Subject: Driverless parcel vehicle for our rental fleet

Hello,

We rent vehicles to universities, hospitals and industrial parks. They now ask for a small driverless delivery vehicle, without a cab, to take parcels between buildings on private roads. We would need 200 a year, at a middle price.

It should carry 200 kg in a closed, lockable space of at least 0.9 m³. People load it from behind, through an opening of at least 700 × 850 mm with its sill no higher than 750 mm. Gates and goods doors limit it to 2.1 m long, 1.2 m wide and 2.0 m high. Our trailers allow 350 kg empty.

On the level it should reach 18 km/h. Fully loaded, it must climb and park on short 20 % ramps. It must turn within 6 m between kerbs, clear 100 mm at its lowest point, and cover 30 km on a charge at an average of 10 km/h. Our chargers are 48 V, and the sites' insurer caps rated drive power at 2.5 kW. A flat battery must be exchangeable from outside with the load aboard.

Hirers are rough: kerbs are hit and corners scraped every week. Bodywork at the front and round the bottom must come off with hand tools. The vehicle stands outdoors all year on salted paths, so the cargo space and the electric units need IP55. Our workshops stock 135/70 R12 tyres and work with a 4 × 100 mm bolt circle. The front carries a 440 × 140 mm number plate.

It must detect people ahead and beside it, including low and close ones, and still be able to stop if its main computer fails. Bystanders must be able to stop it by hand, and steering and brakes must stay powered after that.

Regards,
Fleet purchasing

---

**What 500 kg asks of the wheels**

1. **Load cases.** I allow 300 kg empty, so the vehicle weighs 500 kg or 4,905 N laden. I estimate 950 N on each front wheel and 1,500 N on each rear one. A kerb counts as three times the static load, a side slide as 0.8 times. A 20 % ramp needs 962 N plus about 74 N of rolling drag. On a 245 mm tyre radius that is 254 N m at the axle.

**A cubic metre behind a 1.2 m gate**

2. **The cargo floor lies above the wheels.** Inside, the box is 933 × 1,053 × 1,085 mm, or 1.07 m³. A floor dropped between the wheel arches would be only 650 mm wide. For 0.9 m³ it needs 0.9 / (1.053 × 0.65) = 1.31 m of height, and it takes the place of the battery and the rear axle.

3. **Two rails carry the box, and a cradle hangs between the axles.** The rails are 40 × 40 × 2 mm S235 tube. At the rear, a kerb puts 3 × 1,130 N into the damper mount, 365 mm behind the post. That would give about 350 MPa. A knee brace cuts the lever to 215 mm and the stress to about 200 MPa. The lighter front end reaches about 200 MPa without a brace.

4. **The box is made of sandwich panels in extruded edges.** Two 0.5 mm aluminium skins on 15 mm foam are as stiff as 9 mm of solid aluminium. The floor is 9 mm plywood, on rubber pads over the rails.

**Ramps from a 2.5 kW motor**

5. **One motor drives a rigid rear axle through a differential.** Two hub motors would each need 127 N m without gears, plus a second controller and a parking brake in each wheel.

6. **Two helical stages give 9.97:1.** At 2,200 rpm the vehicle does 20.4 km/h. The motor's 31 N m peak gives 31 × 9.97 × 0.92 = 284 N m at the axle. A single stage with a 19-tooth pinion of module 2.5 needs a wheel of about 490 mm, as large as the tyre. The slow pinion's teeth see 3.66 kN / (25 × 2.5 × 0.31) = 189 MPa, which suits case-hardened 16MnCr5.

7. **The parking brake sits on the motor.** Its 46 N m becomes 46 × 9.97 / 0.245 = 1,870 N at the road, nearly twice the ramp's pull. But 46 × 9.97 = 459 N m exceeds the differential's rated 400, so the brake must come down to 40 N m before release.

**Kerbs without loose steering**

8. **Each axle hangs on two lengthwise arms and two splayed rods.** Wishbones at each wheel would add pivots that kerbs wear out. Seen from the side, arms and rods are parallel and equally long, so the kingpins keep their angle through the travel. The 50 × 50 × 4 mm axle tube sees 3 × 1,500 N × 165 mm, about 75 MPa.

9. **The steering rack is bolted to the axle.** If it sat on the frame, 50 mm of droop would shorten the reach of a 144 mm tie rod by 9 mm and turn a wheel by 6°. The servo's 22 N m on a 17 mm pinion radius gives 1,290 N. At full lock the tie rods' levers are about 41 and 90 mm. Turning two tyres at standstill with the brakes off, at an estimated 30 N m each, takes about 1,070 N.

10. **The front wheel ends use stock bearings.** Each hub runs on two sealed 6205 bearings on a 42CrMo4 stub. In a side slide the outer wheel may carry the whole axle's load. That puts 0.8 × 1,900 N × 245 mm = 372 N m into the stub's 25 mm section, 243 MPa, which this steel takes when quenched and tempered. Over the bearings' 41 mm spacing the same moment puts about 9.1 kN on each, above the 6205's static rating of 7.8 kN, so they still need a wider spacing or a larger size. The knuckles turn on fixed kingpins, in greased bronze bushes.

**Seeing, and stopping when a computer dies**

11. **The main sensors sit in a raked nose.** It holds a lidar, five cameras and two corner radars. A sixth camera sits in the bumper's fascia, two more look forward and outward from near the rear corners, and a ninth looks straight back from the rear bumper. Sixteen ultrasonic probes cover the near field, four of them straight behind.

12. **A backup computer has its own fuse and its own line to the control board.** Three stop buttons in series, one at the tail and one behind each front corner of the nose, open the drive contactor and drop the parking brake. Steering and service brakes stay powered.

13. **The battery slides out on the right.** The 510 × 280 × 160 mm pack passes a 350 × 293 mm hatch. Two hooks hold its far end and two screws its near end.

14. **Most long cables run between the rails.** One trunk climbs into the nose. Leads and brake hoses to the axles hang in slack loops.

**Making 200 a year**

- Frame, arms and axles: sawn tube and laser-cut plate, welded and powder coated. Tubes that are bolted through get welded sleeves, so that they don't crush.
- Bumpers, skirts and nose: vacuum-formed ABS, 3 mm thick. Moulds for injection would cost too much at this volume. Forming asks for draft, 1.3° on the lower sides and 1.5° on the nose.
- Sensor pods: printed ASA, since each has its own shape.
- Gear case and wheels: sand-cast A356, machined at the seats.
- Box edges: a few extruded sections, sawn to length.
- Bought: motor, differential, servo, dampers, calipers, tyres, battery, computers and sensors.

**Assembly and service**

1. Weld and coat the frame. Fit electrics, battery and arch liners.
2. Build both axles and hang them on their links and dampers.
3. Bolt on the nose frame with four M10 bolts.
4. Build the box aside and fix it to the deck with six M10 bolts.
5. Fit bumpers, skirts, nose skins and wheels. Set the toe and test every stop input.

**Check against the brief**

- Payload 200 kg: to be tested. By calculation the rails keep little reserve in a kerb strike, about 200 of 235 MPa.
- Space: met, 1.07 m³ against 0.9, behind a door with an electric lock. Opening: met, 818 mm wide and about 960 mm high under the door's check wire, against 700 × 850.
- Sill: met, 638 mm laden and about 675 mm empty, against 750. It stands 46 mm above the floor, so parcels must be lifted over it.
- Size: met, 1.84 × 1.08 × 1.70 m over lamps and pods, against 2.1 × 1.2 × 2.0; about 1.73 m high when empty.
- Mass: estimated at 300 kg, to be weighed.
- Speed: met, 20.4 km/h against 18. Drive: met, 48 V and 2.5 kW rated.
- Ramp: met in peak torque, 284 against 254 N m, but not shown in heat. Rated torque holds only about 7 %, so long climbs will overheat the motor; its time at peak must be worked out for the sites' longest ramp.
- Parking: missed. The brake holds the ramp while both rear tyres grip, but it works through an open differential, so one wheel on ice lets the vehicle roll. Before release, all four calipers need a spring-applied parking lock, so that three tyres still hold when one stands on ice; it may close only at standstill, or the stop button could lock the steered wheels on the move. Its force and weight have to be worked out, and it undoes part of what the single motor saves. The model still lacks these locks.
- Turning: met, 2.5 m radius at the outer wheel, so 5 of the 6 m. The radar pods sweep about 2.75 m. With its centre of mass an estimated 0.8 m up, the laden vehicle would tip in such a bend at about 11 km/h, so the controller slows it to 6 km/h.
- Clearance: to be tested. The axle eyes stand 113 mm above the ground on unloaded tyres, and load and wear take up most of the reserve. Wear takes up to 5 of the 13 mm; if load takes over 8, the eyes must be raised.
- Range: to be tested. At about 37 Wh/km for driving and 30 for electronics, 30 km takes 2.0 of 2.5 kWh.
- Battery exchange: met, but 28 kg asks for two people or a trolley.
- Bodywork: met with screws and clips. The lowest nose skin needs the middle one off first, with its two stop buttons unplugged. Probes are bedded in sealant, and the box walls are bonded, so a torn wall means a new box.
- IP55: to be tested.
- Salt: not shown. The coated frame tubes are open-ended and bare inside, and need caps or wax; the rack's gaiters aren't in the model yet.
- Tyres, bolt circle and number plate: met, drawn as 135/70 R12, 4 × 100 mm and 440 × 140 mm.
- Detection: to be tested. The lidar sees only about 43° to each side, and without the rear bumper's camera and four probes nothing would look straight back. The controller holds reverse to 3 km/h: with 0.5 s to react and 2 m/s² of braking, the vehicle stops in 0.42 + 0.17 = 0.59 m. Until the probes are shown to see low and close people from farther than that, reversing needs a supervisor.
- Computer failure: to be tested.
- Hand stop: met at the tail and at both front corners. With the tail's button alone, someone in front would have to walk round the vehicle. The nose's two are 1 m up and about 0.33 m behind the bumper's front, within an arm's reach from ahead and from the side.
- Price: not costed.
- Ride: the suspension has only 20 mm of upward travel when laden. The rear springs gain 440 N on 1,130 N before the bump stops, so it will ride hard. Kerb runs must show that parcels and sensors bear this, or the arches must rise and the dampers get more stroke.

design.py (build123d, millimetres) builds the pieces and their assembly, and ends with product, the parts list, where each made piece names the folder of its shop programs. Part 1 of 5:

FILE: design.py
"""AutoBots-X1 cabless delivery vehicle. It drives toward -y, +x is its left, and the origin lies under the front axle."""
import functools
from math import acos, asin, atan2, cos, degrees, hypot, pi, radians, sin, sqrt, tan

from build123d import *


# ---- Main sizes
WHEELBASE, TRACK, TYRE_R = 1055, 800, 245
AXLE_Z = TYRE_R
DECK_Z, SEAL_H, ROOF_Z = 570, 10, 1695
BASE_Z = DECK_Z + SEAL_H
HALF_W, BOX_Y0, BOX_Y1 = 485, 243, 1350
SKIN, BOND = 3, 0.2  # wall of the formed ABS skins, and the bond line under what is glued to them

# ---- Nose
NOSE_Y, NOSE_REAR_Y, NOSE_RAKE, NOSE_DRAFT, ROOF_FALL = -343, 241, 12.7, 1.5, 1.5
NOSE_CROWN_R, NOSE_CORNER_R, NOSE_TOP_CORNER_R, NOSE_EDGE_R = 8000, 150, 165, 28
SEAM_Z, SEAM_H = (784, 1290), 3
LAP_X, LAP_H, JOGGLE = 180, 40, 3.5
SIDE_SCREW_Y, SIDE_SCREW_Z = 216, (611, 742, 826, 1248, 1333, 1487)
FACE_SCREW_X, FACE_SCREW_Z = 280, (837, 1232)
SCREW_SEAT_D, SCREW_HEAD_D = 22, 18  # on the nose the heads lie on the 3 mm skin, not in it
BUTTON_Y, BUTTON_Z = 166, (1454, 1362)
NOSE_STOP = (-65, 1000)  # on the flat of each side, right behind the front corner
BULGE_Y, BULGE_W, BULGE_Z, BULGE_FLARE = -131, 204, (1524, 1673), 52
RECESS_W, RECESS_Z, RECESS_DEPTH = 158, (1539, 1660), 20
WINDOW_W, WINDOW_Z = 114, (1558, 1631)

# ---- Lower body
BODY_Z0, BODY_HALF_W, BODY_Y0, BODY_Y1 = 165, 495, -376, 1425
BODY_CROWN_R, BODY_FRONT_R, BODY_REAR_R = 7000, 135, 70
SHOULDER_Z, SHOULDER_BLEND, TUCK_Z = 528, 18, 380
TUCK_SIDE, TUCK_FRONT, TUCK_REAR = 24, 5, 30
FLAT_Y = (260, 800)  # the sides are flat between these
SPLIT_Y, SPLIT_GAP = (-204, 1322), 1
FORM_DRAFT, DRAFT_Y = 1.3, (-175, 1300)  # the sides draw in beyond these, and the arches open outward
ARCH_Z, ARCH_R, LIP_X = 215, 303, 466
HATCH_Y, HATCH_Z, HATCH_R, HATCH_GAP = (377, 727), (212, 505), 35, 2.5
SKIRT_SCREW_Y, SKIRT_SCREW_Z, TAIL_SCREW = (25, 722, 1090), 543, (1340, 473)
FASCIA_W, FASCIA_H, FASCIA_Z, FASCIA_Y = 828, 196, 438, -388
FASCIA_FACE_W, FASCIA_FACE_H = 724, 132
LAMP_X, LAMP_D = 298, 114
PLINTH_W, PLINTH_Z, PLINTH_Y = 538, (178, 334), -391
LINER_Z, LINER_T, LINER_X, LINER_SCREW_X, LINER_RIVET = 239, 2, (325, 428, 462, 488), 445, (477, 190)
PLATE_W, PLATE_H, PLATE_T, PLATE_Z = 440, 140, 6, 256  # GA 36 number plate
PROBE_D, PROBE_Z, PROBE_SIDE_Y, PROBE_TAIL = 30, 499, (-177, 294, 814), (1364, 514)
PROBE_FASCIA, PROBE_CORNER_X = (190, 483), 436
PROBE_BACK, BACK_CAMERA = ((360, 400), (120, 400)), (0, 430)  # these look straight back
MARKER_Y, MARKER_L, MARKER_H = -266, 66, 34

# ---- Frame: welded 40 x 40 x 2 tube with 25 x 25 x 2 braces
TUBE, BRACE, TUBE_WALL, ANGLE_T = 40, 25, 2, 4
FRAME_TOP = DECK_Z - ANGLE_T
RAIL_X, RAIL_Z, RAIL_Y = 235, FRAME_TOP - TUBE / 2, (-329, 1363)
POST_Y = (330, WHEELBASE - 330)
NOSE_FOOT_X, NOSE_FOOT_Y = FACE_SCREW_X, (-160, 170)
CRUSH_D = {6: 12, 8: 14, 10: 18}  # screw, and the hole for its sleeve
CROSS_Y = (*NOSE_FOOT_Y, *POST_Y, 1310)
POST_L = POST_Y[1] - POST_Y[0] - TUBE
POST_Z0 = FRAME_TOP - TUBE - POST_L
LOW_Z, MID_Z = POST_Z0 + TUBE / 2, 365
CROSS_L, KNEE = 2 * RAIL_X - TUBE, 150
EDGE_X, EDGE_Y = 468, (-180, 1345)
OUTRIGGER_L = EDGE_X - ANGLE_T - RAIL_X - TUBE / 2
BOSS_Z, HANGER_Z = {"front": (215, 300), "rear": (410, 460)}, 190
STAY_X, STAY_Z, STAY_T = 380, 205, 3
BOX_BOLT_X, BOX_BOLT_Y = 446, (380, 680, 1262)
TRAY_T, TRAY_W, TRAY_LIP = 1.5, 346, 40
BATTERY_TRAY_L, BATTERY_TRAY_Z = 620, LOW_Z + TUBE / 2 + TRAY_T
POWER_TRAY_L, POWER_TRAY_Z, POWER_TRAY_LIP = 780, MID_Z + TUBE / 2 + TRAY_T, 60
MID_Y = WHEELBASE / 2

# ---- Suspension: each rigid axle hangs on two trailing arms and two splayed lateral rods
BEAM, BEAM_WALL, BEAM_HALF = 50, 4, 287
ARM_X, ROD_X, ROD_SHIFT = 168, 60, 7
EYE_Y, EYE_Z, PIVOT_Y = -35, 134, 275
UPPER_EYE_Z = EYE_Z + MID_Z - LOW_Z
LINK_L, LINK_RISE = hypot(PIVOT_Y - EYE_Y, LOW_Z - EYE_Z), degrees(atan2(LOW_Z - EYE_Z, PIVOT_Y - EYE_Y))
ROD_SPLAY = degrees(atan2(ARM_X - ROD_X + 2 * ROD_SHIFT, LINK_L))
ARM_TUBE, ROD_TUBE = 30, 20
EYE_D, EYE_BORE, EYE_W, SLEEVE_D, SLEEVE_L, CHEEK_T = 42, 34, 40, 18, 44, 4
WHEEL_TRAVEL = (-50, 20)  # from the laden height, as drawn: 70 in all, and the tyres stay 15 clear of the arches
DAMPER_Y, DAMPER_Z, DAMPER_EYE_W, DAMPER_SLEEVE_D = -55, (200, 500), 24, 16
DAMPER_GAP = DAMPER_EYE_W + 1  # the bolt clamps a steel sleeve of this length between the welded cheeks, and the bushed eye swings on the sleeve
SPRING_D, SPRING_FREE, SPRING_Z = 60, 222, (92, 262)
SPRINGS = {"front": (6.5, 9), "rear": (7.5, 10)}  # wire and turns: 13 and 22 N/mm carry the laden 670 and 1130 N a wheel

# ---- Wheel ends, measured outward from the vehicle's middle
KINGPIN_X = 335
KNUCKLE_R, KNUCKLE_W, KNUCKLE_H, STEER_ARM_T = 20, 74, 76, 14
KINGPIN_D, BUSH_D, BUSH_L, BUSH_FLANGE_D, BUSH_FLANGE_T, THRUST_T = 20, 25, 25, 34, 3, 4
YOKE_T, YOKE_BEND_R, YOKE_GAP, YOKE_END_R = 8, 15, 86.6, 18
YOKE_TOP = KNUCKLE_H / 2 + BUSH_FLANGE_T + THRUST_T
YOKE_Z = (YOKE_TOP - YOKE_GAP, YOKE_TOP)
PLATE_X, CALIPER_PLATE_T, STUB_PITCH, STUB_PILOT_D = KINGPIN_X + KNUCKLE_R, 6, 26, 46
CALIPER_X = PLATE_X + CALIPER_PLATE_T
CALIPER_BOLT, THICK_WASHER_T = (64, 36), 5
HUB_X, DISC_X, HUB_FLANGE_X, WHEEL_X, HUB_END_X = 383, 388, 421, 433, 439
HUB_D, HUB_FLANGE_D, HUB_PILOT_D, SHAFT_D = 86, 128, 60, 25
DISC_D, DISC_T, DISC_PCD, DISC_SCREWS = 190, 4.5, 73, 6
CARRIER_X, CARRIER_D = 330, 96

# ---- Wheels: 12 x 4.00B rims on a 4 x 100 circle, 135/70 R12 tyres
LUG_PCD, LUG_POCKET_D, LUG_SEAT, WHEEL_FACE, CENTRE_PAD_D = 100, 32, 11, 32, 132
LUG_HOLE_D, LUG_CONE_D, LUG_CONE = 13, 19, 60  # the standard cone seat of M12 wheel nuts
RIM_R, RIM_FLANGE_R, RIM_WELL_R, RIM_W, RIM_WALL, RIM_FLANGE_T = 152, 166, 136, 102, 8, 9  # the barrel's wall is thick enough to feed the inner flange as it freezes
SPOKE_OFFSET, SPOKE_W, SPOKE_DEPTH, WEB_OFFSET, WEB_W, WEB_TOP = 42, 10, 24, 56, 6, 22
TYRE_W, TREAD_W, GROOVES, GROOVE_PITCH, GROOVE_W, GROOVE_DEPTH = 135, 100, 5, 19, 6, 5
CAP_D, CAP_TOP = 62, 36

# ---- Steering: worm servo, rack and pinion on the front beam
STEER_LOCK, STEER_ARM, STEER_ARM_KINK = 34, (-34, 85), (-4, 50)  # the outer wheel then turns 26 degrees, on a radius of 2.5 m
RACK_Y, RACK_D, RACK_JOINT_X, RACK_END, RACK_FLAT_L, RACK_TEETH_L = 70, 20, 158, 13, 29, 108
RACK_PLAY = 0.06  # off the rack, for its two bushes; just past full lock a rod end meets the flange of one
RACK_MODULE, PINION_TEETH = 2, 17
PINION_R = RACK_MODULE * PINION_TEETH / 2
PINION_Y = RACK_Y + RACK_D / 2 - RACK_MODULE + PINION_R
HOUSING_L, HOUSING_Z, HOUSING_HEAD_W, HOUSING_BOLT = 198, (-30, 30), 84, (60, 11)
SERVO_PITCH, SENSOR_PITCH = 30, 24
JOINT_Z = AXLE_Z + STEER_ARM_T / 2 + 2 + 7
TIE_L = hypot(KINGPIN_X + STEER_ARM[0] - RACK_JOINT_X, STEER_ARM[1] - RACK_Y)
ROD_END_L, ROD_END_GRIP = 43, 15

# ---- Drive: two helical stages of 19 and 60 teeth and a bevel differential
SMALL_TEETH, LARGE_TEETH, HELIX, MODULES, BACKLASH = 19, 60, 15, (2, 2.5), 0.2
CENTRES = [m * (SMALL_TEETH + LARGE_TEETH) / 2 / cos(radians(HELIX)) for m in MODULES]
LAY_Y, INPUT_Y = CENTRES[1], CENTRES[1] + CENTRES[0]
STAGE_X = ((22, 40), (-37, -12))
CASE_ROOM, CASE_WALL, CASE_PAD, CASE_FLANGE_T, CASE_DRAFT = 43, 7, 70, 12, 2
CASE_SIDE, END_FLOAT = 12, 0.2  # the side walls carry the axle's bending; the cover's seats leave the shafts their end float
CASE_ROOM_R, CASE_BOSS_D, CASE_BLIND_BOSS_D, CASE_PCD = (88, 73, 44), 110, 66, 88
CASE_BOLTS = [(-107, 0), (-56, 91), (-56, -91), (45, 102), (45, -102), (136, 86), (136, -86), (INPUT_Y + 50, 44), (INPUT_Y + 50, -44)]
CASE_DOWELS, CASE_EAR_D = [(-5, 106), (92, -95)], 24
DIFF_D, DIFF_FLANGE_D, RING_PCD = 96, 130, 113
AXLE_FLANGE_T = 10
MOTOR_D, MOTOR_X, MOTOR_SHAFT_D, BRAKE_L, BRAKE_PCD = 148, (115, 250), 14, 55, 132

# ---- Sensor pods: where the lens or lid lies, and how far it is turned from straight ahead
CAMERAS = {"middle": ((0, -153, 1463), 0), "upper": ((181, -123, 1622), -30), "outer": ((325, -164, 1451), -30), "tail": ((520, 1213, 523), 52), "fascia": ((0, FASCIA_Y, 433), 0)}
LENS_D, UPPER_LENS_D, LENS_PITCH, CAMERA_L = 18.2, 14.2, 15, 30
POD_FOOT_R = 0.6  # on the foot of the upper pods, whose tails would run out to nothing on the skin
OUTER_POD_TRIMS = (((-39, -7, 0), (12, 5, 0)), ((0, 8, -61), (0, 5, 13)))  # point and normal of the cuts that end its two thin edges in a land
RADAR_AT, RADAR_TURN, RADAR_POD_H, RADAR_LID = (491, -275, 698), 62, 82, (88, 74, 24)
LIDAR_D, LIDAR_H, LIDAR_Y, LIDAR_PCD = 108, 100, -50, 80
SHROUD_Y = BULGE_Y + RECESS_DEPTH + SKIN + BOND / 2

# ---- Nose frame of 30 x 30 x 2 aluminium tube
NOSE_TUBE, BULKHEAD_T, BULKHEAD_Z, BULKHEAD_LIP = 30, 1.5, (584, 1660), 46
NOSE_POST_Y = NOSE_REAR_Y - BULKHEAD_T - NOSE_TUBE / 2
SHELF_Z, SENSOR_Z, SHELF_T, SENSOR_PLATE_T = 900, 1534, 2, 6
SHELF_Y, PANEL_Z, SENSOR_PLATE_Y = (-150, 200), (1000, 1400), (-100, 150)
BULKHEAD_RIVET_Z, SHELF_RIVET_Y, PANEL_RIVET_Z, SENSOR_BOLT_Y = (660, 950, 1200, 1460), (-120, 170), (1030, 1370), (-20, 120)
WASHER_T, LARGE_WASHER_T, RIVET_NUT_HEAD = 3, 2.5, 1.5

# ---- Cargo box: extruded edge profiles round sandwich panels
PROFILE_T, EDGE_R, TOP_RAIL, FRONT_POST_W, SILL_H, SILL_W, REAR_LEG, REAR_BOX = 2.5, 30, 58, 72, 87, 55, 55, 35
FACING_T, CORE_T, FLOOR_T = 0.5, 15, 9
WALL_T = CORE_T + 2 * FACING_T
RIVET_Z, RIVET_Y0, RIVET_PITCH, RIVET_COUNT = 595, 348, 65, 15
POST_TOP = ROOF_Z - TOP_RAIL
DOOR_TUBE, DOOR_GAP, THRESHOLD_H, REBATE, REBATE_W = 20, 3, 40, 24.5, 18
OPENING_X = HALF_W - TOP_RAIL
DOOR_W, DOOR_H, DOOR_T = 2 * (OPENING_X - DOOR_GAP), POST_TOP - BASE_Z - THRESHOLD_H - 2 * DOOR_GAP, DOOR_TUBE + 2 * FACING_T
DOOR_Z = BASE_Z + THRESHOLD_H + DOOR_GAP + DOOR_H / 2
HINGE_Z, HINGE_HOLE, HINGE_PIN, DOOR_SWING = (DOOR_Z - 360, DOOR_Z + 360), (13, 26), 4, 110
CORNER_PLATE_L, CORNER_PLATE_W, CORNER_PLATE_T, CORNER_PLATE_SET = 120, 32, 3, 23
LOCK_X, LOCK_RIVET_X, LOCK_RAIL_Z, LOCK_THROW = (320, 402), (332, 392), 15, 14
DOOR_STOP_T, HANDLE_L, HANDLE_RIVET = 4, 100, 35
STRAP_X, STRAP_Y, STRAP_LOOP, STRAP_EYE_L = (-225, -105), 1295, 160, 24  # the check wire, from the header to the door
HATCH_PIVOT, HATCH_HINGE_Z, HATCH_SWING = (-475, 350), (262, 427), 100
TAIL_LAMP, STOP_BUTTON = (320, 450), (0, 555)


# ======================================================================== Helpers

LOW = (Align.CENTER, Align.CENTER, Align.MIN)
HIGH = (Align.CENTER, Align.CENTER, Align.MAX)
SIDES = (1, -1)
X, Y, Z = Vector(1, 0, 0), Vector(0, 1, 0), Vector(0, 0, 1)


def slope(angle):
    return tan(radians(angle))


def block(x, y, z):
    """The box between two values of x, of y and of z."""
    return Solid.make_box(abs(x[1] - x[0]), abs(y[1] - y[0]), abs(z[1] - z[0]), Plane((min(x), min(y), min(z))))


def rod(d, start, way, length):
    return Solid.make_cylinder(d / 2, length, Plane(start, z_dir=way))


def facing(point, way, across=None):
    """The place at point whose z runs along way; its x lies level unless across is given."""
    way = Vector(way).normalized()
    across = Vector(across) if across is not None else X if abs(way.Z) > 0.999 else Z.cross(way)
    return Plane(Vector(point), across, way).location


def mirrored(place):
    """The same place on the vehicle's other side, for a piece that is symmetric about its own YZ plane."""
    plane = Plane(place)
    flip = lambda v: Vector(-v.X, v.Y, v.Z)
    return Plane(flip(plane.origin), -flip(plane.x_dir), flip(plane.z_dir)).location


def pair(place):
    return [place, mirrored(place)]


def other_hand(part):
    with BuildPart() as hand:
        add(part.mirror(Plane.YZ))
    return hand.part


def on_skin(body, start, way):
    """The place where a line from start first meets a body, with its z along the outward normal."""
    point, normal = min(body.find_intersection_points(Axis(start, way)), key=lambda hit: (hit[0] - Vector(start)).length)
    return facing(point, normal if normal.dot(Vector(way)) < 0 else -normal)


def ring_of(count, radius, first=0):
    return [(radius * cos(radians(first + 360 * k / count)), radius * sin(radians(first + 360 * k / count))) for k in range(count)]


def corners(a, b):
    return [(i * a, j * b) for i in SIDES for j in SIDES]


# ======================================================================== Outer bodies


def plan(z, front, crown_r, front_r, side, rear, rear_r=0):
    """A level outline: a crowned front, sides through the (x, y) points of side, and rounded corners."""
    (x0, y0), (x1, y1) = side[:2]
    lean = atan2(x1 - x0, y1 - y0)
    inward, along = Vector(-cos(lean), sin(lean)), Vector(sin(lean), cos(lean))
    crown, start = Vector(0, front + crown_r), Vector(x0, y0) + inward * front_r
    ahead = (crown - start).dot(along)
    centre = start + along * (ahead - sqrt(ahead**2 - (crown - start).length ** 2 + (crown_r - front_r) ** 2))
    out = (centre - crown).normalized()
    bow = [centre + way * front_r for way in (out, (out - inward).normalized(), -inward)]
    runs = [bow, *([a, b] for a, b in zip([bow[-1], *map(Vector, side[1:-2])], map(Vector, side[1:-1])))]
    last, end = runs[-1][-1], Vector(side[-1][0], rear)
    if rear_r:
        along = (end - last).normalized()
        outward = Vector(along.Y, -along.X)
        reach = rear_r * tan(acos(-along.X) / 2)
        centre = end - along * reach - outward * rear_r
        runs += [[last, end - along * reach], [centre + way * rear_r for way in (outward, (outward + Y).normalized(), Y)]]
    else:
        runs.append([last, end])
    flip = lambda p: Vector(-p.X, p.Y)
    tail = runs[-1][-1]
    runs = [[flip(bow[0]), Vector(0, front), bow[0]], *runs, [tail, flip(tail)], *([flip(p) for p in run[::-1]] for run in runs[::-1])]
    return Wire([(Edge.make_line if len(run) == 2 else Edge.make_three_point_arc)(*(p + Z * z for p in run)) for run in runs])


def nose_front(z):
    return NOSE_Y + (z - BASE_Z) * slope(NOSE_RAKE)


def nose_side(y):
    return HALF_W - (NOSE_REAR_Y - y) * slope(NOSE_DRAFT)


def nose_plan(z, inset=0.0, rear=NOSE_REAR_Y + 60):
    corner = NOSE_CORNER_R + (NOSE_TOP_CORNER_R - NOSE_CORNER_R) * (z - BASE_Z) / (ROOF_Z - BASE_Z)
    return plan(z, nose_front(z) + inset / cos(radians(NOSE_RAKE)), NOSE_CROWN_R - inset, corner - inset, [(nose_side(y) - inset, y) for y in (0, rear)], rear)


@functools.cache
def nose_body(inset=0.0):
    """The raked nose, or what lies inset inside its skin; it runs on past its lower and rear edges."""
    roof = Plane((0, NOSE_REAR_Y, ROOF_Z - inset), z_dir=(0, -sin(radians(ROOF_FALL)), cos(radians(ROOF_FALL))))
    with BuildPart() as nose:
        add(Solid.make_loft([nose_plan(z, inset) for z in (BASE_Z - 60, ROOF_Z + 40)], ruled=True))
        split(bisect_by=roof, keep=Keep.BOTTOM)
        fillet(nose.faces().sort_by(Axis.Z)[-1].edges().sort_by(Axis.Y)[:-1], NOSE_EDGE_R - inset)
    return nose.part


def frustum(place, top, root, depth):
    """A loft from the face top at place to the face root, depth behind it."""
    return Solid.make_loft([(place * top).face().outer_wire(), (place * Pos(0, 0, -depth) * root).face().outer_wire()], ruled=True)


def panel(width, height, radius, x=0, y=0):
    with BuildSketch() as outline:
        with Locations((x, y)):
            RectangleRounded(width, height, radius)
    return outline.sketch


def oval(width, height):
    with BuildSketch() as outline:
        SlotOverall(width, height)
    return outline.sketch


def pad(place, width, height, depth, flare, radius, inset):
    """A flat-topped pad with flanks that flare by (sideways, up and down) degrees and rounded edges, inset all round."""
    top = [size - 2 * inset * (1 / cos(radians(a)) - slope(a)) for size, a in zip((width, height), flare)]
    root = [size + 2 * depth * slope(a) for size, a in zip(top, flare)]
    with BuildPart() as lump:
        with BuildSketch(Plane.XY.offset(-inset)):
            Rectangle(*top)
        with BuildSketch(Plane.XY.offset(-inset - depth)):
            Rectangle(*root)
        loft(ruled=True)
        fillet(lump.edges().group_by(Axis.Z)[1] + lump.edges().group_by(Axis.Z)[2], radius - inset)
    return place * lump.part


@functools.cache
def cap_body(inset=0.0):
    """The nose with the lidar's bulge and the flared recess in it."""
    bulge = facing((0, BULGE_Y, sum(BULGE_Z) / 2), -Y)
    floor = facing((0, BULGE_Y + RECESS_DEPTH, sum(RECESS_Z) / 2), Y)
    flare = degrees(atan2(RECESS_W - WINDOW_W - 10, 2 * RECESS_DEPTH)), 30
    height = RECESS_Z[1] - RECESS_Z[0] - 2 * RECESS_DEPTH * slope(flare[1])
    with BuildPart() as cap:
        add(nose_body(inset))
        add(pad(bulge, BULGE_W, BULGE_Z[1] - BULGE_Z[0], 52, (BULGE_FLARE, 12), 9, inset))
        add(pad(floor, WINDOW_W + 10, height, 34, flare, 5, -inset), mode=Mode.SUBTRACT)
        brow = next(face for face in cap.faces().filter_by(Plane.XZ) if face.inner_wires())
        fillet(brow.inner_wires()[0].edges(), 5 - inset)
    return cap.part


def body_sizes(z):
    """The lower body at a height: front, front half width, middle half width, rear half width, rear, front radius, rear radius."""
    rise = z - SHOULDER_Z
    rise = max(rise, 0) if abs(rise) > SHOULDER_BLEND else (rise + SHOULDER_BLEND) ** 2 / (4 * SHOULDER_BLEND)
    shoulder, tuck = rise / (DECK_Z - SHOULDER_Z), (max(TUCK_Z - z, 0) / (TUCK_Z - BODY_Z0)) ** 2
    belt = (BODY_Y0, BODY_HALF_W - 5, BODY_HALF_W, BODY_HALF_W - 5, BODY_Y1, BODY_FRONT_R, BODY_REAR_R)
    deck = (NOSE_Y - 3, nose_side(BODY_Y0) + 2, HALF_W + 2, HALF_W + 2, BOX_Y1 + 20, NOSE_CORNER_R, BODY_REAR_R - 25)
    tucks = (TUCK_FRONT, -TUCK_SIDE, 0, -TUCK_SIDE, -TUCK_REAR, 0, 0)
    return [b + (d - b) * shoulder + t * tuck for b, d, t in zip(belt, deck, tucks)]


@functools.cache
def lower_body(inset=0.0):
    """Bumpers and skirts as one body, or what lies inset inside their skin; it runs on past their upper and lower edges."""
    sections = []
    for z in range(BODY_Z0 - 15, DECK_Z + 16, 15):
        sizes, above, below = (body_sizes(z + step) for step in (0, 0.5, -0.5))
        rates = [up - down for up, down in zip(above, below)]
        insets = [inset * hypot(1, rate) for rate in rates]
        front, a, b, c, rear = (size + way * depth for size, depth, way in zip(sizes, insets, (1, -1, -1, -1, -1)))
        radii = []
        for end, flank, corner, way in ((0, 1, 5, -1), (4, 3, 6, 1)):
            rate = (way * rates[end] + rates[flank]) / sqrt(2) - rates[corner] * (sqrt(2) - 1)
            radii.append(sizes[corner] + (inset * hypot(1, rate) - (insets[end] + insets[flank]) / sqrt(2)) / (sqrt(2) - 1))
        ahead, behind = b + (a - b) * (FLAT_Y[0] - DRAFT_Y[0]) / (FLAT_Y[0] - BODY_Y0), b + (c - b) * (DRAFT_Y[1] - FLAT_Y[1]) / (rear - FLAT_Y[1])
        side = [(a - (DRAFT_Y[0] - BODY_Y0) * slope(FORM_DRAFT), BODY_Y0), (ahead, DRAFT_Y[0]), (b, FLAT_Y[0]), (b, FLAT_Y[1]), (behind, DRAFT_Y[1]), (c - (rear - DRAFT_Y[1]) * slope(FORM_DRAFT), rear)]
        sections.append(plan(z, front, BODY_CROWN_R, radii[0], side, rear, radii[1]))
    with BuildPart() as body:
        add(Solid.make_loft(sections))
    return body.part


def arch(y, grow=0.0):
    """The room of a wheel arch, right across the vehicle."""
    with BuildPart() as room:
        with BuildSketch(Plane.YZ):
            with Locations((y, ARCH_Z - 100)):
                SlotCenterToCenter(200, 2 * (ARCH_R + grow), rotation=90)
        extrude(amount=600, both=True)
    return room.part


@functools.cache
def bumper_body(inset=0.0):
    plinth = facing((0, PLINTH_Y, sum(PLINTH_Z) / 2), -Y)
    with BuildPart() as bumper:
        add(lower_body(inset))
        add(pad(plinth, PLINTH_W, PLINTH_Z[1] - PLINTH_Z[0], 34, (15, 8), 8, inset))
        face = max(bumper.faces().filter_by(lambda f: f.inner_wires()), key=lambda f: f.area)
        fillet(face.inner_wires()[0].edges(), 3 + inset)
    return bumper.part


def skin_of(body, x, y, z):
    """The part of a body's skin that lies in a box."""
    with BuildPart() as skin:
        add(body() & block(x, y, z))
        add(body(SKIN), mode=Mode.SUBTRACT)
    return skin.part


# ======================================================================== Stock shapes and standard parts

CAP_HEAD = {3: (5.5, 2.5), 4: (7, 3), 5: (8.5, 4), 6: (10, 5), 8: (13, 6), 10: (16, 8)}
HEX = {6: (10, 4, 5.2, 7), 8: (13, 5.3, 6.8, 9.2), 10: (16, 6.4, 8.4, 11.4), 12: (18, 7.5, 10.8, 14.4), 16: (24, 10, 14.8, 19.6)}
CLEAR = {3: 3.4, 4: 4.5, 5: 5.5, 6: 6.6, 8: 9, 10: 11, 12: 12.5}
RIVET_D = 4.2  # the hole for a 4 mm blind rivet (ISO 15977 and 15983), with room for the powder coat
CLINCH = {5: (6.35, 8.7, 2), 6: (8.7, 11, 4)}
SEAT = 0.01  # a bearing's seat on its shaft is so much over size (k5); a pressed outer ring's is twice that under size (N7)
BEARINGS = {"6002": (15, 32, 9, 20.4), "6004": (20, 42, 12, 27), "6005": (25, 47, 12, 32), "6007": (35, 62, 14, 43.6), "6204": (20, 47, 14, 28.6), "6205": (25, 52, 15, 33.6)}
EDGE = 0.5  # lead-in chamfer of turned pieces


def turned_section(outside, inside=(), edge=EDGE):
    """Half the section of a turned piece. outside and inside run up the axis as z, d, z, d, ... z; the outer corners are chamfered."""
    stairs = lambda run: [(d / 2, z) for k, d in enumerate(run[1::2]) for z in (run[2 * k], run[2 * k + 2])]
    points = [Vector(p) for p in stairs(outside) + stairs(inside or (outside[0], 0, outside[-1]))[::-1]]
    outline = []
    for before, here, after in zip(points[-1:] + points, points, points[1:] + points[:1]):
        a, b = here - before, after - here
        broken = a.cross(b).Z > 0 and here.X > 0 and min(a.length, b.length) > 2.5 * edge
        outline += [here - a.normalized() * edge, here + b.normalized() * edge] if broken and edge else [here]
    with BuildSketch(Plane.XZ) as section:
        Polygon(*outline, align=None)
    return section.sketch


def turned(outside, inside=(), edge=EDGE):
    with BuildPart() as piece:
        revolve(turned_section(outside, inside, edge), Axis.Z)
    return piece.part


def drilled(d, start, way, depth):
    """A blind drilled hole, with the drill's point."""
    with BuildPart() as hole:
        with BuildSketch(Plane.XZ):
            Polygon((0, -1), (d / 2, -1), (d / 2, depth), (0, depth + 0.3 * d), align=None)
        revolve(axis=Axis.Z)
    return facing(start, way) * hole.part


def square_tube(size, wall, length, mitres=(0, 0), holes=()):
    """Square tube along z; its ends are mitred about y, and holes are (d, start, way, depth)."""
    with BuildPart() as tube:
        with BuildSketch(Plane.XY.offset(-size)):
            RectangleRounded(size, size, 1.5 * wall)
            RectangleRounded(size - 2 * wall, size - 2 * wall, 0.5 * wall, mode=Mode.SUBTRACT)
        extrude(amount=length + 2 * size)
        for z, mitre, keep in zip((0, length), mitres, (Keep.TOP, Keep.BOTTOM)):
            split(bisect_by=Plane((0, 0, z), z_dir=(-slope(mitre), 0, 1)), keep=keep)
        for hole in holes:
            add(rod(*hole), mode=Mode.SUBTRACT)
    return tube.part


def hull(*circles):
    """The outline round circles (x, y, radius), listed anticlockwise."""
    normals = []
    for (x0, y0, r0), (x1, y1, r1) in zip(circles, circles[1:] + circles[:1]):
        normals.append(atan2(y1 - y0, x1 - x0) - acos((r0 - r1) / hypot(x1 - x0, y1 - y0)))
    on = lambda c, a: Vector(c[0] + c[2] * cos(a), c[1] + c[2] * sin(a))
    edges = []
    for k, circle in enumerate(circles):
        enter, leave = normals[k - 1], normals[k]
        if circle[2]:
            edges.append(Edge.make_three_point_arc(on(circle, enter), on(circle, enter + (leave - enter) % (2 * pi) / 2), on(circle, leave)))
        edges.append(Edge.make_line(on(circle, leave), on(circles[(k + 1) % len(circles)], leave)))
    return Face(Wire(edges))


def plate(outline, thickness, holes=()):
    """A flat plate on z = 0; holes are (d, x, y)."""
    with BuildPart() as flat:
        with BuildSketch():
            add(outline)
            for d, x, y in holes:
                with Locations((x, y)):
                    Circle(d / 2, mode=Mode.SUBTRACT)
        extrude(amount=thickness)
    return flat.part


@functools.cache
def cap_screw(d, length):
    head, key = CAP_HEAD[d]
    with BuildPart() as screw:
        revolve(turned_section((-length, d, 0, head, d), edge=0.1 * d), Axis.Z)
        with BuildSketch(Plane.XY.offset(d)):
            RegularPolygon(key / 2, 6, major_radius=False)
        extrude(amount=-0.55 * d, mode=Mode.SUBTRACT)
    return screw.part


@functools.cache
def hex_bolt(d, length):
    with BuildPart() as bolt:
        with BuildSketch():
            RegularPolygon(HEX[d][0] / 2, 6, major_radius=False)
        extrude(amount=HEX[d][1])
        Cylinder(d / 2, length, align=HIGH)
    return bolt.part


@functools.cache
def nut(d, kind="lock"):
    flats, _, high, tall = HEX[d]
    high = {"lock": high, "thin": d / 2}[kind]
    with BuildPart() as piece:
        with BuildSketch():
            RegularPolygon(flats / 2, 6, major_radius=False)
        extrude(amount=high)
        if kind == "lock":
            Cylinder(0.47 * flats, tall, align=LOW)
        Cylinder(d / 2, tall, align=LOW, mode=Mode.SUBTRACT)
    return piece.part


@functools.cache
def ring(outside, bore, height):
    return turned((0, outside, height), (0, bore, height), edge=0)


def washer(d):
    return ring(*{6: (12, 6.4, 1.6), 10: (20, 10.5, 2)}[d])


def pin(d, length):
    return rod(d, (0, 0, 0), Z, length)


LIDAR_PIN_D = (4, 3)  # the dowel, and the diamond pin's shank


def make_diamond_pin():
    """A pressed shank under a wider, relieved head, which bears only on two lands, toward +y and -y."""
    with BuildPart() as locator:
        Cylinder(LIDAR_PIN_D[1] / 2 + 0.005, 6, align=LOW)
        with BuildSketch(Plane.XY.offset(6)):
            Circle(2)
            Polygon((1.5, 0), (0, 2.7), (-1.5, 0), (0, -2.7), align=None, mode=Mode.INTERSECT)
        extrude(amount=6)
    return locator.part


def make_rivet_nut():
    """As set, with its neck folded behind the tube's wall."""
    return turned((-11, 8.9, -TUBE_WALL - 2, 12, -TUBE_WALL, 9, 0, 13, RIVET_NUT_HEAD), (-11, 6, -4.5, 7, RIVET_NUT_HEAD), edge=0)


def clinch_nut(d):
    shank, body, height = CLINCH[d]
    return turned((-0.9, shank, 0, body, height), (-0.9, d, height), edge=0)


def make_screw_plug():
    with BuildPart() as plug:
        revolve(turned_section((-12, 12, 0, 17, 3)), Axis.Z)
        with BuildSketch(Plane.XY.offset(3)):
            RegularPolygon(3, 6, major_radius=False)
        extrude(amount=-7, mode=Mode.SUBTRACT)
    return plug.part


def inner_ring(name):
    bore, _, width, race = BEARINGS[name]
    return ring(race, bore, width)


def outer_ring(name):
    _, outside, width, race = BEARINGS[name]
    return ring(outside, race + 0.2, width)


def parallel_key(width, height, length):
    """DIN 6885 A: it lies along z and stands on x = 0."""
    with BuildPart() as key:
        with BuildSketch(Plane.YZ):
            SlotOverall(length, width, rotation=90)
        extrude(amount=height)
    return key.part


KEYWAY = {14: (5, 5, 3), 20: (6, 6, 3.5), 25: (8, 7, 4), 28: (8, 7, 4)}  # DIN 6885: shaft, then key width, height and depth in the shaft


def key_seat(d, z, length):
    width, height, depth = KEYWAY[d]
    return Pos(d / 2 - depth, 0, z) * parallel_key(width, height, length)


def key_slot(d, z0, z1):
    width, height, depth = KEYWAY[d]
    return block((0, d / 2 - depth + height + 0.3), (-width / 2, width / 2), (z0, z1))


def key_at(d, z):
    return Pos(d / 2 - KEYWAY[d][2], 0, z)


def pitch_r(module, teeth, helix=HELIX):
    return module * teeth / 2 / cos(radians(helix))


def tip_d(module, teeth, helix=HELIX):
    return round(2 * pitch_r(module, teeth, helix) + 2 * module, 1)


def gear_blank(module, teeth, z0, z1, helix):
    """Involute teeth of 20 degrees from z0 to z1, with a tooth on +x half way up; helix is right-handed."""
    r, tip = pitch_r(module, teeth, helix), tip_d(module, teeth, helix) / 2
    pressure = atan2(slope(20), cos(radians(helix)))
    base, root = r * cos(pressure), r - 1.25 * module
    involute = lambda radius: tan(acos(base / radius)) - acos(base / radius)
    half = lambda radius: pi / 2 / teeth - BACKLASH / 4 / r + involute(r) - involute(max(radius, base))
    radii = [root + (tip - root) * k / 5 for k in range(6)]
    twist = (z1 - z0) * slope(helix) / r
    at = lambda radius, a: Vector(radius * cos(a - twist / 2), radius * sin(a - twist / 2), z0)
    edges = []
    for k in range(teeth):
        a, step = 2 * pi * k / teeth, 2 * pi / teeth
        rising, falling = [at(q, a - half(q)) for q in radii], [at(q, a + half(q)) for q in radii[::-1]]
        edges += [Edge.make_spline(rising), Edge.make_three_point_arc(rising[-1], at(tip, a), falling[0]), Edge.make_spline(falling)]
        edges.append(Edge.make_three_point_arc(falling[-1], at(root, a + step / 2), at(root, a + step - half(root))))
    face = Face(Wire(edges))
    return Solid.extrude_linear_with_rotation(face, (0, 0, z0), Z * (z1 - z0), degrees(twist)) if helix else Solid.extrude(face, Z * (z1 - z0))


# ======================================================================== Frame


def make_rail():
    return square_tube(TUBE, TUBE_WALL, RAIL_Y[1] - RAIL_Y[0])


def make_cross_tube():
    return square_tube(TUBE, TUBE_WALL, CROSS_L)


def make_post():
    return square_tube(TUBE, TUBE_WALL, POST_L)


OUTRIGGER_HOLES = [(CRUSH_D[10], (0, -TUBE / 2, NOSE_FOOT_X - RAIL_X - TUBE / 2), (0, 1, 0), TUBE)]


def make_outrigger():
    return square_tube(TUBE, TUBE_WALL, OUTRIGGER_L)


def make_nose_outrigger():
    return square_tube(TUBE, TUBE_WALL, OUTRIGGER_L, holes=OUTRIGGER_HOLES)


def crush_sleeve(screw, length):
    """It takes the pull of a screw across a tube, or across plywood and rubber; in a tube it is welded and dressed flush."""
    return turned((0, CRUSH_D[screw] - 0.2, length), (0, CLEAR[screw], length), edge=0)


def make_outrigger_sleeve():
    return crush_sleeve(10, TUBE)


def make_hanger_sleeve():
    return crush_sleeve(6, BRACE)


def make_knee_brace():
    return square_tube(BRACE, TUBE_WALL, KNEE * sqrt(2), mitres=(45, -45))


def hanger_sizes(end):
    """Length and holes of a bumper hanger, which runs down from the rail."""
    top = FRAME_TOP - TUBE
    return top - HANGER_Z, [(CRUSH_D[6], (0, -BRACE / 2, top - z), (0, 1, 0), BRACE) for z in BOSS_Z[end]]


def make_front_hanger():
    return square_tube(BRACE, TUBE_WALL, hanger_sizes("front")[0], holes=hanger_sizes("front")[1])


def make_rear_hanger():
    return square_tube(BRACE, TUBE_WALL, hanger_sizes("rear")[0], holes=hanger_sizes("rear")[1])


def liner_stay(root):
    """From a hanger out to the free end of a wheel arch's liner, about its rivet."""
    return plate(hull((root - STAY_X, BRACE / 2, 0), (root - STAY_X, -BRACE / 2, 0), (0, 0, 10)), STAY_T, [(RIVET_D, 0, 0)])


def make_front_stay():
    return liner_stay(RAIL_X + BRACE / 2)


def make_rear_stay():
    return liner_stay(RAIL_X - BRACE / 2)


def edge_holes(side):
    """Bolt holes for the box and tapped holes for the skirt and the liners, in the deck edge's own axes: its legs run along +x and +y."""
    legs = [((EDGE_X - BOX_BOLT_X, 0), (0, 1, 0), CLEAR[10], BOX_BOLT_Y), ((0, DECK_Z - SKIRT_SCREW_Z), (1, 0, 0), 6, SKIRT_SCREW_Y), ((EDGE_X - LINER_SCREW_X, 0), (0, 1, 0), 6, (0, WHEELBASE))]
    return [(d, (*at, EDGE_Y[1] - y if side > 0 else y - EDGE_Y[0]), way, ANGLE_T) for at, way, d, run in legs for y in run]


def deck_edge(side):
    with BuildPart() as angle:
        with BuildSketch():
            Rectangle(TUBE, TUBE, align=Align.MIN)
            with Locations((ANGLE_T, ANGLE_T)):
                Rectangle(TUBE, TUBE, align=Align.MIN, mode=Mode.SUBTRACT)
        extrude(amount=EDGE_Y[1] - EDGE_Y[0])
        add([rod(*hole) for hole in edge_holes(side)], mode=Mode.SUBTRACT)
    return angle.part


def make_left_deck_edge():
    return deck_edge(1)


def make_right_deck_edge():
    return deck_edge(-1)


def make_tail_tab():
    eye = (TAIL_SCREW[0] - EDGE_Y[1], TAIL_SCREW[1] - DECK_Z + TUBE)
    return plate(hull((-35, 0, 0), (*eye, 13), (0, 0, 0)), ANGLE_T, [(6, *eye)])


def make_frame_cheek():
    reach = POST_Y[0] - TUBE / 2 - PIVOT_Y
    return plate(hull((0, 0, 17), (reach, -17, 0), (reach, 17, 0)), CHEEK_T, [(CLEAR[12], 0, 0)])


def make_damper_cheek():
    reach = FRAME_TOP - TUBE - DAMPER_Z[1]
    return plate(hull((0, 0, 16), (25, reach, 0), (-25, reach, 0)), CHEEK_T, [(CLEAR[10], 0, 0)])


def tray(length, width, thickness, lips):
    """A tray whose floor lies on z = 0; lips are (turn about z, distance of the outer face, length, height)."""
    with BuildPart() as pan:
        Box(length, width, thickness, align=LOW)
        for turn, reach, run, height in lips:
            with BuildSketch(Plane.XZ.rotated((0, 0, turn))):
                with Locations((reach - 2 * thickness, 2 * thickness)):
                    Circle(2 * thickness)
                    Circle(thickness, mode=Mode.SUBTRACT)
                    Rectangle(height, height, align=(Align.MIN, Align.MAX), mode=Mode.INTERSECT)
                with Locations((reach, 2 * thickness)):
                    Rectangle(thickness, height - 2 * thickness, align=(Align.MAX, Align.MIN))
            extrude(amount=run / 2, both=True)
    return pan.part


BATTERY_TRAY_LIPS = [(turn, TRAY_W / 2, BATTERY_TRAY_L, TRAY_LIP) for turn in (90, 270)]
POWER_TRAY_LIPS = [(turn, POWER_TRAY_L / 2, TRAY_W, POWER_TRAY_LIP) for turn in (0, 180)]
POWER_TRAY_TONGUE = (CROSS_L - 10, POST_L + 2 * TUBE - 20)
CHARGE_SOCKET = (60, 36, 28)  # along the right lip, above the floor, hole
POWER_TRAY_WAYS = [(50, -350, 20)]


def make_battery_tray():
    with BuildPart() as pan:
        add(tray(BATTERY_TRAY_L, TRAY_W - 4 * TRAY_T, TRAY_T, BATTERY_TRAY_LIPS))
        add([rod(d, (x, y, 0), Z, TRAY_T) for d, x, y in unit_holes("battery tray")], mode=Mode.SUBTRACT)
    return pan.part


def make_power_tray():
    with BuildPart() as pan:
        add(tray(POWER_TRAY_L - 4 * TRAY_T, TRAY_W, TRAY_T, POWER_TRAY_LIPS))
        Box(*POWER_TRAY_TONGUE, TRAY_T, align=LOW)
        add([rod(d, (x, y, 0), Z, TRAY_T) for d, x, y in unit_holes("power tray") + POWER_TRAY_WAYS], mode=Mode.SUBTRACT)
        add(rod(CHARGE_SOCKET[2] + 0.4, (-POWER_TRAY_L / 2, *CHARGE_SOCKET[:2]), X, TRAY_T), mode=Mode.SUBTRACT)
    return pan.part


# ======================================================================== Suspension

ARM_COPES = [(EYE_D, (-ARM_TUBE, 0, z), (1, 0, 0), 2 * ARM_TUBE) for z in (-13, LINK_L - 13)]
ARM_L, ROD_RUN = LINK_L - 26, LINK_L / cos(radians(ROD_SPLAY))
ROD_L, ROD_AXIS = ROD_RUN - 30, Vector(cos(radians(ROD_SPLAY)), 0, sin(radians(ROD_SPLAY)))
ROD_COPES = [(EYE_D, tuple(Z * z - ROD_AXIS * 30), tuple(ROD_AXIS), 60) for z in (-15, ROD_RUN - 15)]


def make_trailing_arm():
    return square_tube(ARM_TUBE, TUBE_WALL, ARM_L, holes=ARM_COPES)


def make_lateral_rod():
    return square_tube(ROD_TUBE, TUBE_WALL, ROD_L, holes=ROD_COPES)


def make_link_eye():
    return turned((-EYE_W / 2, EYE_D, EYE_W / 2), (-EYE_W / 2, EYE_BORE, EYE_W / 2), edge=1)


def make_pivot_bush():
    """One of the two flanged halves in an eye."""
    return turned((0.5, EYE_BORE, EYE_W / 2, EYE_D - 2, SLEEVE_L / 2 - 0.1), (0.5, SLEEVE_D + 0.1, SLEEVE_L / 2 - 0.1))


def make_bush_sleeve():
    return turned((-SLEEVE_L / 2, SLEEVE_D, SLEEVE_L / 2), (-SLEEVE_L / 2, 12.2, SLEEVE_L / 2))


def make_axle_cheek():
    low, high, half = EYE_Z - AXLE_Z, UPPER_EYE_Z - AXLE_Z, BEAM / 2 + 0.1
    with BuildSketch() as outline:
        add(hull((EYE_Y, low, 19), (20, -half - 6, 0), (20, half + 6, 0), (EYE_Y, high, 19)))
        with Locations((-BEAM / 2, 0)):
            Rectangle(BEAM, 2 * half, align=(Align.MIN, Align.CENTER), mode=Mode.SUBTRACT)
    return plate(outline.sketch, CHEEK_T, [(CLEAR[12], EYE_Y, z) for z in (low, high)])


def make_damper_lug():
    rise = AXLE_Z - BEAM / 2 - DAMPER_Z[0]
    return plate(hull((0, 0, 16), (18 - DAMPER_Y, rise - 10, 0), (18 - DAMPER_Y, rise, 0), (30, rise, 0)), CHEEK_T, [(CLEAR[10], 0, 0)])


def arm_swing(lift):
    """The turn of the trailing arms that lifts their axle by so much."""
    return LINK_RISE - degrees(asin((LOW_Z - EYE_Z - lift) / LINK_L))


def damper_stroke(lift):
    """How much shorter a damper is when its axle is lifted by so much."""
    shift = PIVOT_Y - EYE_Y - sqrt(LINK_L**2 - (LOW_Z - EYE_Z - lift) ** 2)
    return DAMPER_Z[1] - DAMPER_Z[0] - hypot(DAMPER_Z[1] - DAMPER_Z[0] - lift, shift)


def damper_eye(z):
    with BuildPart() as eye:
        with Locations((0, 0, z)):
            Cylinder(14, DAMPER_EYE_W - 4, rotation=(0, 90, 0))
            Cylinder(10, DAMPER_EYE_W, rotation=(0, 90, 0))
            Cylinder(DAMPER_SLEEVE_D / 2 + 0.05, DAMPER_EYE_W, rotation=(0, 90, 0), mode=Mode.SUBTRACT)
    return eye.part


def make_damper_sleeve():
    return turned((-DAMPER_GAP / 2, DAMPER_SLEEVE_D, DAMPER_GAP / 2), (-DAMPER_GAP / 2, 10.1, DAMPER_GAP / 2), edge=0)


def make_damper_body():
    low, high = 120 - damper_stroke(WHEEL_TRAVEL[1]), 130 - damper_stroke(WHEEL_TRAVEL[0])
    with BuildPart() as body:
        revolve(turned_section((9, 16, 27, 36, SPRING_Z[0] - 8, SPRING_D + 2, SPRING_Z[0], 36, 200), (9, 0, low, 30, high, 12.1, 200)), Axis.Z)
        add(damper_eye(0))
    return body.part


def make_damper_rod():
    top = DAMPER_Z[1] - DAMPER_Z[0]
    with BuildPart() as piston:
        revolve(turned_section((120, 29.9, 130, 12, SPRING_Z[1] - 22, 30, SPRING_Z[1], SPRING_D + 2, SPRING_Z[1] + 6, 16, top - 9)), Axis.Z)
        add(damper_eye(top))
    return piston.part


def coil_spring(end):
    wire, turns = SPRINGS[end]
    height, radius = SPRING_Z[1] - SPRING_Z[0] - wire, (SPRING_D - wire) / 2
    path = Edge.make_helix(height / turns, height, radius, (0, 0, wire / 2))
    with BuildPart() as spring:
        with BuildSketch(Plane(path @ 0, z_dir=path % 0)):
            Circle(wire / 2)
        sweep(path=path, is_frenet=True)
    return spring.part


# ======================================================================== Front axle and steering

BEAM_HOLES = [(CRUSH_D[8], (x, -BEAM / 2, BEAM_HALF + z), (0, 1, 0), BEAM) for z, x in corners(*HOUSING_BOLT)]


def make_front_beam():
    return square_tube(BEAM, BEAM_WALL, 2 * BEAM_HALF, holes=BEAM_HOLES)


def make_beam_sleeve():
    return crush_sleeve(8, BEAM)


YOKE_REACH = KINGPIN_X - BEAM_HALF


def yoke_leg():
    """A leg of the yoke from above; the outside of its back lies on x = 0."""
    return hull((0, -BEAM / 2, 0), (30, -BEAM / 2, 0), (YOKE_REACH, 0, YOKE_END_R), (30, BEAM / 2, 0), (0, BEAM / 2, 0))


def make_yoke():
    with BuildPart() as yoke:
        with BuildSketch(Plane.XZ):
            with Locations((100, 0)):
                RectangleRounded(200, YOKE_GAP + 2 * YOKE_T, YOKE_BEND_R + YOKE_T)
                RectangleRounded(200 - 2 * YOKE_T, YOKE_GAP, YOKE_BEND_R, mode=Mode.SUBTRACT)
        extrude(amount=BEAM, both=True)
        extrude(yoke_leg(), amount=YOKE_GAP, both=True, mode=Mode.INTERSECT)
        add(rod(KINGPIN_D, (YOKE_REACH, 0, -YOKE_GAP), Z, 2 * YOKE_GAP), mode=Mode.SUBTRACT)
    return yoke.part


def knuckle_outline(arm):
    """The knuckle from above, about its kingpin, with or without the steering arm."""
    half = KNUCKLE_W / 2 - 4
    with BuildSketch() as outline:
        add(hull((-KNUCKLE_R + 10, 0, 10), (-7, -half, 4), (KNUCKLE_R - 4, -half, 4), (KNUCKLE_R - 4, half, 4), (-7, half, 4)))
        if arm:
            add([hull((-2, 20, 13), (*STEER_ARM_KINK, 13)), hull((*STEER_ARM_KINK, 13), (*STEER_ARM, 12))])
            offset(amount=9)
            offset(amount=-9)
    return outline.sketch


NIPPLE_AT = (0, -KNUCKLE_W / 2, 0)


def make_knuckle():
    with BuildPart() as knuckle:
        extrude(knuckle_outline(False), amount=KNUCKLE_H / 2, both=True)
        extrude(knuckle_outline(True), amount=STEER_ARM_T / 2, both=True)
        Cylinder(BUSH_D / 2, KNUCKLE_H, mode=Mode.SUBTRACT)
        with Locations(STEER_ARM):
            Cylinder(5, STEER_ARM_T, mode=Mode.SUBTRACT)
        add(rod(STUB_PILOT_D + 0.05, (KNUCKLE_R, 0, 0), -X, 3.5), mode=Mode.SUBTRACT)
        add([drilled(8, (KNUCKLE_R, y, z), -X, 22) for y, z in corners(STUB_PITCH, STUB_PITCH)], mode=Mode.SUBTRACT)
        add([rod(6, NIPPLE_AT, Y, 8), rod(5, NIPPLE_AT, Y, KNUCKLE_W / 2)], mode=Mode.SUBTRACT)
    return knuckle.part


def make_grease_nipple():
    with BuildPart() as nipple:
        revolve(turned_section((-5.5, 6, 3, 5, 6.5, 6.5, 10.5)), Axis.Z)
        with BuildSketch():
            RegularPolygon(3.5, 6, major_radius=False)
        extrude(amount=3)
    return nipple.part


def make_bronze_bush():
    return turned((-BUSH_L, BUSH_D + 0.04, 0, BUSH_FLANGE_D, BUSH_FLANGE_T), (-BUSH_L, KINGPIN_D + 0.06, BUSH_FLANGE_T))


KINGPIN_L, KINGPIN_FLATS = YOKE_GAP + 2 * YOKE_T - 0.2, 24  # the nut draws the yoke down to the pin's shoulder, which leaves the knuckle 0.4 of end play


def make_kingpin():
    with BuildPart() as pin:
        revolve(turned_section((-KINGPIN_L - 26, 16, -KINGPIN_L - 4, 13, -KINGPIN_L, KINGPIN_D - 0.03, 0, 30, 7)), Axis.Z)
        with Locations(*((0, side * (KINGPIN_FLATS / 2 + 5), 0) for side in SIDES)):
            Box(30, 10, 7, align=LOW, mode=Mode.SUBTRACT)
    return pin.part


def make_stub_axle():
    with BuildPart() as stub:
        revolve(turned_section((PLATE_X - 3, STUB_PILOT_D, CALIPER_X, 92, CALIPER_X + 8, 32, HUB_X, SHAFT_D, HUB_END_X - 3, 13, HUB_END_X, 16, HUB_END_X + 25)), Axis.Z)
        add([rod(CLEAR[8], (x, y, CALIPER_X), Z, 8) for x, y in corners(STUB_PITCH, STUB_PITCH)], mode=Mode.SUBTRACT)
    return stub.part


def make_caliper_plate():
    reach, spread = CALIPER_BOLT
    outline = hull((-STUB_PITCH, -STUB_PITCH, 13), (reach, -spread, 13), (reach, spread, 13), (-STUB_PITCH, STUB_PITCH, 13))
    holes = [(CLEAR[8], x, y) for x, y in corners(STUB_PITCH, STUB_PITCH) + [(reach, spread), (reach, -spread)]]
    return plate(outline, CALIPER_PLATE_T, holes + [(STUB_PILOT_D + 0.4, 0, 0)])


def make_caliper():
    reach, spread = CALIPER_BOLT
    with BuildPart() as caliper:
        with BuildSketch(Plane.XY.offset(CALIPER_X)):
            Circle(116)
            Circle(54, mode=Mode.SUBTRACT)
            with Locations((88, 0)):
                RectangleRounded(70, 96, 10, mode=Mode.INTERSECT)
        extrude(amount=48)
        add(rod(DISC_D + 6, (0, 0, DISC_X - 0.4), Z, DISC_T + 0.8), mode=Mode.SUBTRACT)
        add(rod(36, (96, 0, CALIPER_X), -Z, 12))
        add([drilled(8, (reach, side * spread, CALIPER_X), Z, 18) for side in SIDES], mode=Mode.SUBTRACT)
    return caliper.part

def make_brake_disc():
    holes = [(HUB_PILOT_D + 0.4, 0, 0), *((CLEAR[6], *at) for at in ring_of(DISC_SCREWS, DISC_PCD / 2, 30)), *((8, *at) for at in ring_of(12, 72) + ring_of(12, 84, 15))]
    return plate(Face(Wire.make_circle(DISC_D / 2)), DISC_T, holes)


def hub(inside):
    with BuildPart() as piece:
        revolve(turned_section((HUB_X, HUB_PILOT_D, DISC_X + DISC_T, HUB_D, HUB_FLANGE_X, HUB_FLANGE_D, WHEEL_X, HUB_PILOT_D, HUB_END_X), inside), Axis.Z)
        add([rod(12, (x, y, HUB_FLANGE_X), Z, WHEEL_X - HUB_FLANGE_X) for x, y in ring_of(4, LUG_PCD / 2)], mode=Mode.SUBTRACT)
        add([drilled(6, (x, y, DISC_X + DISC_T), Z, 16) for x, y in ring_of(DISC_SCREWS, DISC_PCD / 2, 30)], mode=Mode.SUBTRACT)
    return piece.part


def make_front_hub():
    _, outside, width, _ = BEARINGS["6205"]
    return hub((HUB_X, outside - 2 * SEAT, HUB_X + width, 45, HUB_END_X - width, outside - 2 * SEAT, HUB_END_X))


def make_rear_hub():
    with BuildPart() as piece:
        add(hub((HUB_X, SHAFT_D + 0.02, HUB_END_X)))
        add(key_slot(SHAFT_D, HUB_X, HUB_END_X), mode=Mode.SUBTRACT)
    return piece.part


def spacer(length, bore=SHAFT_D + 0.2, outside=32):
    return turned((0, outside, length), (0, bore, length))


def make_hub_spacer():
    return spacer(HUB_END_X - HUB_X - 2 * BEARINGS["6205"][2])


def make_thick_washer():
    return spacer(THICK_WASHER_T, 16.5, 33)


def make_rack():
    # The rack runs in grease; the gaiters over its ends are left out
    half, pitch, pitch_y = RACK_JOINT_X + RACK_END, pi * RACK_MODULE, RACK_D / 2 - RACK_MODULE
    gap = lambda y: pitch / 4 + BACKLASH / 4 + (y - pitch_y) * slope(20)
    root, top = pitch_y - 1.25 * RACK_MODULE, RACK_D / 2 + 1
    with BuildPart() as rack:
        Cylinder((RACK_D - RACK_PLAY) / 2, 2 * half, rotation=(0, 90, 0))
        with BuildSketch():
            with GridLocations(pitch, 1, round(RACK_TEETH_L / pitch), 1):
                Polygon((-gap(root), root), (gap(root), root), (gap(top), top), (-gap(top), top), align=None)
        extrude(amount=RACK_D, both=True, mode=Mode.SUBTRACT)
        for side in SIDES:
            add(block((side * half, side * (half - RACK_FLAT_L)), (-RACK_D, RACK_D), (STEER_ARM_T / 2, RACK_D)), mode=Mode.SUBTRACT)
            add(rod(10, (side * RACK_JOINT_X, 0, -RACK_D), Z, 2 * RACK_D), mode=Mode.SUBTRACT)
    return rack.part


PINION_SEATS, PINION_KEY_Z = (HOUSING_Z[0], -14, 14, 23), -62


def pinion_section():
    low, under, over, top = PINION_SEATS
    return -84, 14, low - 2, 20 + SEAT, low + 12, 25, under + 3, 26, over - 3, 19, over, 15 + SEAT, top + 3


def make_steering_pinion():
    _, under, over, _ = PINION_SEATS
    with BuildPart() as pinion:
        revolve(turned_section(pinion_section()), Axis.Z)
        add(gear_blank(RACK_MODULE, PINION_TEETH, under + 3, over - 3, 0))
        add(key_seat(14, PINION_KEY_Z, 25), mode=Mode.SUBTRACT)
    return pinion.part


def housing_outline():
    front, rear, head = BEAM / 2, RACK_Y + 22, PINION_Y + HOUSING_HEAD_W / 2 - 2
    half = [(HOUSING_BOLT[0] + 14, front), (HOUSING_BOLT[0] + 14, RACK_Y - 22), (HOUSING_L / 2, RACK_Y - 22), (HOUSING_L / 2, rear), (HOUSING_HEAD_W / 2, rear), (HOUSING_HEAD_W / 2, head)]
    with BuildSketch() as outline:
        Polygon(*half, *((-x, y) for x, y in half[::-1]), align=None)
        fillet([v for v in outline.vertices() if abs(v.X) < HOUSING_L / 2 - 1 and v.Y > front + 1], 11)
    return outline.sketch


SERVO_HOLES = [(x, PINION_Y + y) for x, y in corners(SERVO_PITCH, SERVO_PITCH - 4) if y > 0] + [(side * SERVO_PITCH, PINION_Y - 52) for side in SIDES]
HOUSING_BORES = [(42, HOUSING_Z[0], HOUSING_Z[0] + 12), (40, HOUSING_Z[0], 12), (32 - 2 * SEAT, 12, HOUSING_Z[1])]


def make_rack_housing():
    low, high = HOUSING_Z
    with BuildPart() as housing:
        with BuildSketch(Plane.XY.offset(low)):
            add(housing_outline())
        extrude(amount=high - low)
        add(rod(RACK_D + 1, (-HOUSING_L / 2, RACK_Y, 0), X, HOUSING_L), mode=Mode.SUBTRACT)
        add([drilled(BUSH_D, (side * HOUSING_L / 2, RACK_Y, 0), -side * X, BUSH_L + 3) for side in SIDES], mode=Mode.SUBTRACT)
        for d, z0, z1 in HOUSING_BORES:
            add(rod(d, (0, PINION_Y, z0), Z, z1 - z0), mode=Mode.SUBTRACT)
        add([drilled(8, (x, BEAM / 2, z), Y, 22) for x, z in corners(*HOUSING_BOLT)], mode=Mode.SUBTRACT)
        add([drilled(6, (x, y, low), Z, 18) for x, y in SERVO_HOLES], mode=Mode.SUBTRACT)
        add([drilled(4, (side * SENSOR_PITCH, PINION_Y, high), -Z, 12) for side in SIDES], mode=Mode.SUBTRACT)
    return housing.part


def make_steering_servo():
    """Worm gear case with its mounting plate on z = 0, and the motor lying across in front of it."""
    with BuildPart() as servo:
        with BuildSketch():
            with Locations((0, -13)):
                RectangleRounded(78, 96, 8)
        extrude(amount=-8)
        Cylinder(31, 62, align=HIGH)
        add(rod(44, (-22, -28, -40), X, 64))
        add(rod(66, (42, -28, -44), X, 88))
        add(rod(26.2, (0, 0, 0), -Z, 58), mode=Mode.SUBTRACT)
        add(rod(34, (0, 0, 0), -Z, 4), mode=Mode.SUBTRACT)
        add([rod(CLEAR[6], (x, y - PINION_Y, 0), -Z, 8) for x, y in SERVO_HOLES], mode=Mode.SUBTRACT)
        add([rod(13, (x, y - PINION_Y, -8), -Z, 80) for x, y in SERVO_HOLES], mode=Mode.SUBTRACT)
    return servo.part


def make_servo_output():
    with BuildPart() as quill:
        revolve(turned_section((-57.9, 26, -5), (-57.9, 14.02, -5)), Axis.Z)
        add(key_slot(14, -58, 0), mode=Mode.SUBTRACT)
    return quill.part


def make_angle_sensor():
    with BuildPart() as sensor:
        add(plate(oval(2 * SENSOR_PITCH + 14, 36), 4, [(CLEAR[4], side * SENSOR_PITCH, 0) for side in SIDES]))
        Cylinder(17, 16, align=LOW)
    return sensor.part


def make_rod_end():
    with BuildPart() as body:
        Cylinder(13, 10.5)
        add(rod(15, (14, 0, 0), X, ROD_END_L - 14))
        add(rod(10, (10, 0, 0), X, 6))
        with BuildSketch(Plane.YZ.offset(ROD_END_L)):
            RegularPolygon(8.5, 6, major_radius=False)
        extrude(amount=-6.5)
        Sphere(9.55, mode=Mode.SUBTRACT)
        add(rod(10, (ROD_END_L, 0, 0), -X, 20), mode=Mode.SUBTRACT)
    return body.part


def make_rod_end_ball():
    with BuildPart() as ball:
        Sphere(9.5)
        Box(20, 20, 14, mode=Mode.INTERSECT)
        Cylinder(5.01, 14, mode=Mode.SUBTRACT)
    return ball.part


TIE_ROD_HALF = round(TIE_L / 2 - ROD_END_L + ROD_END_GRIP)
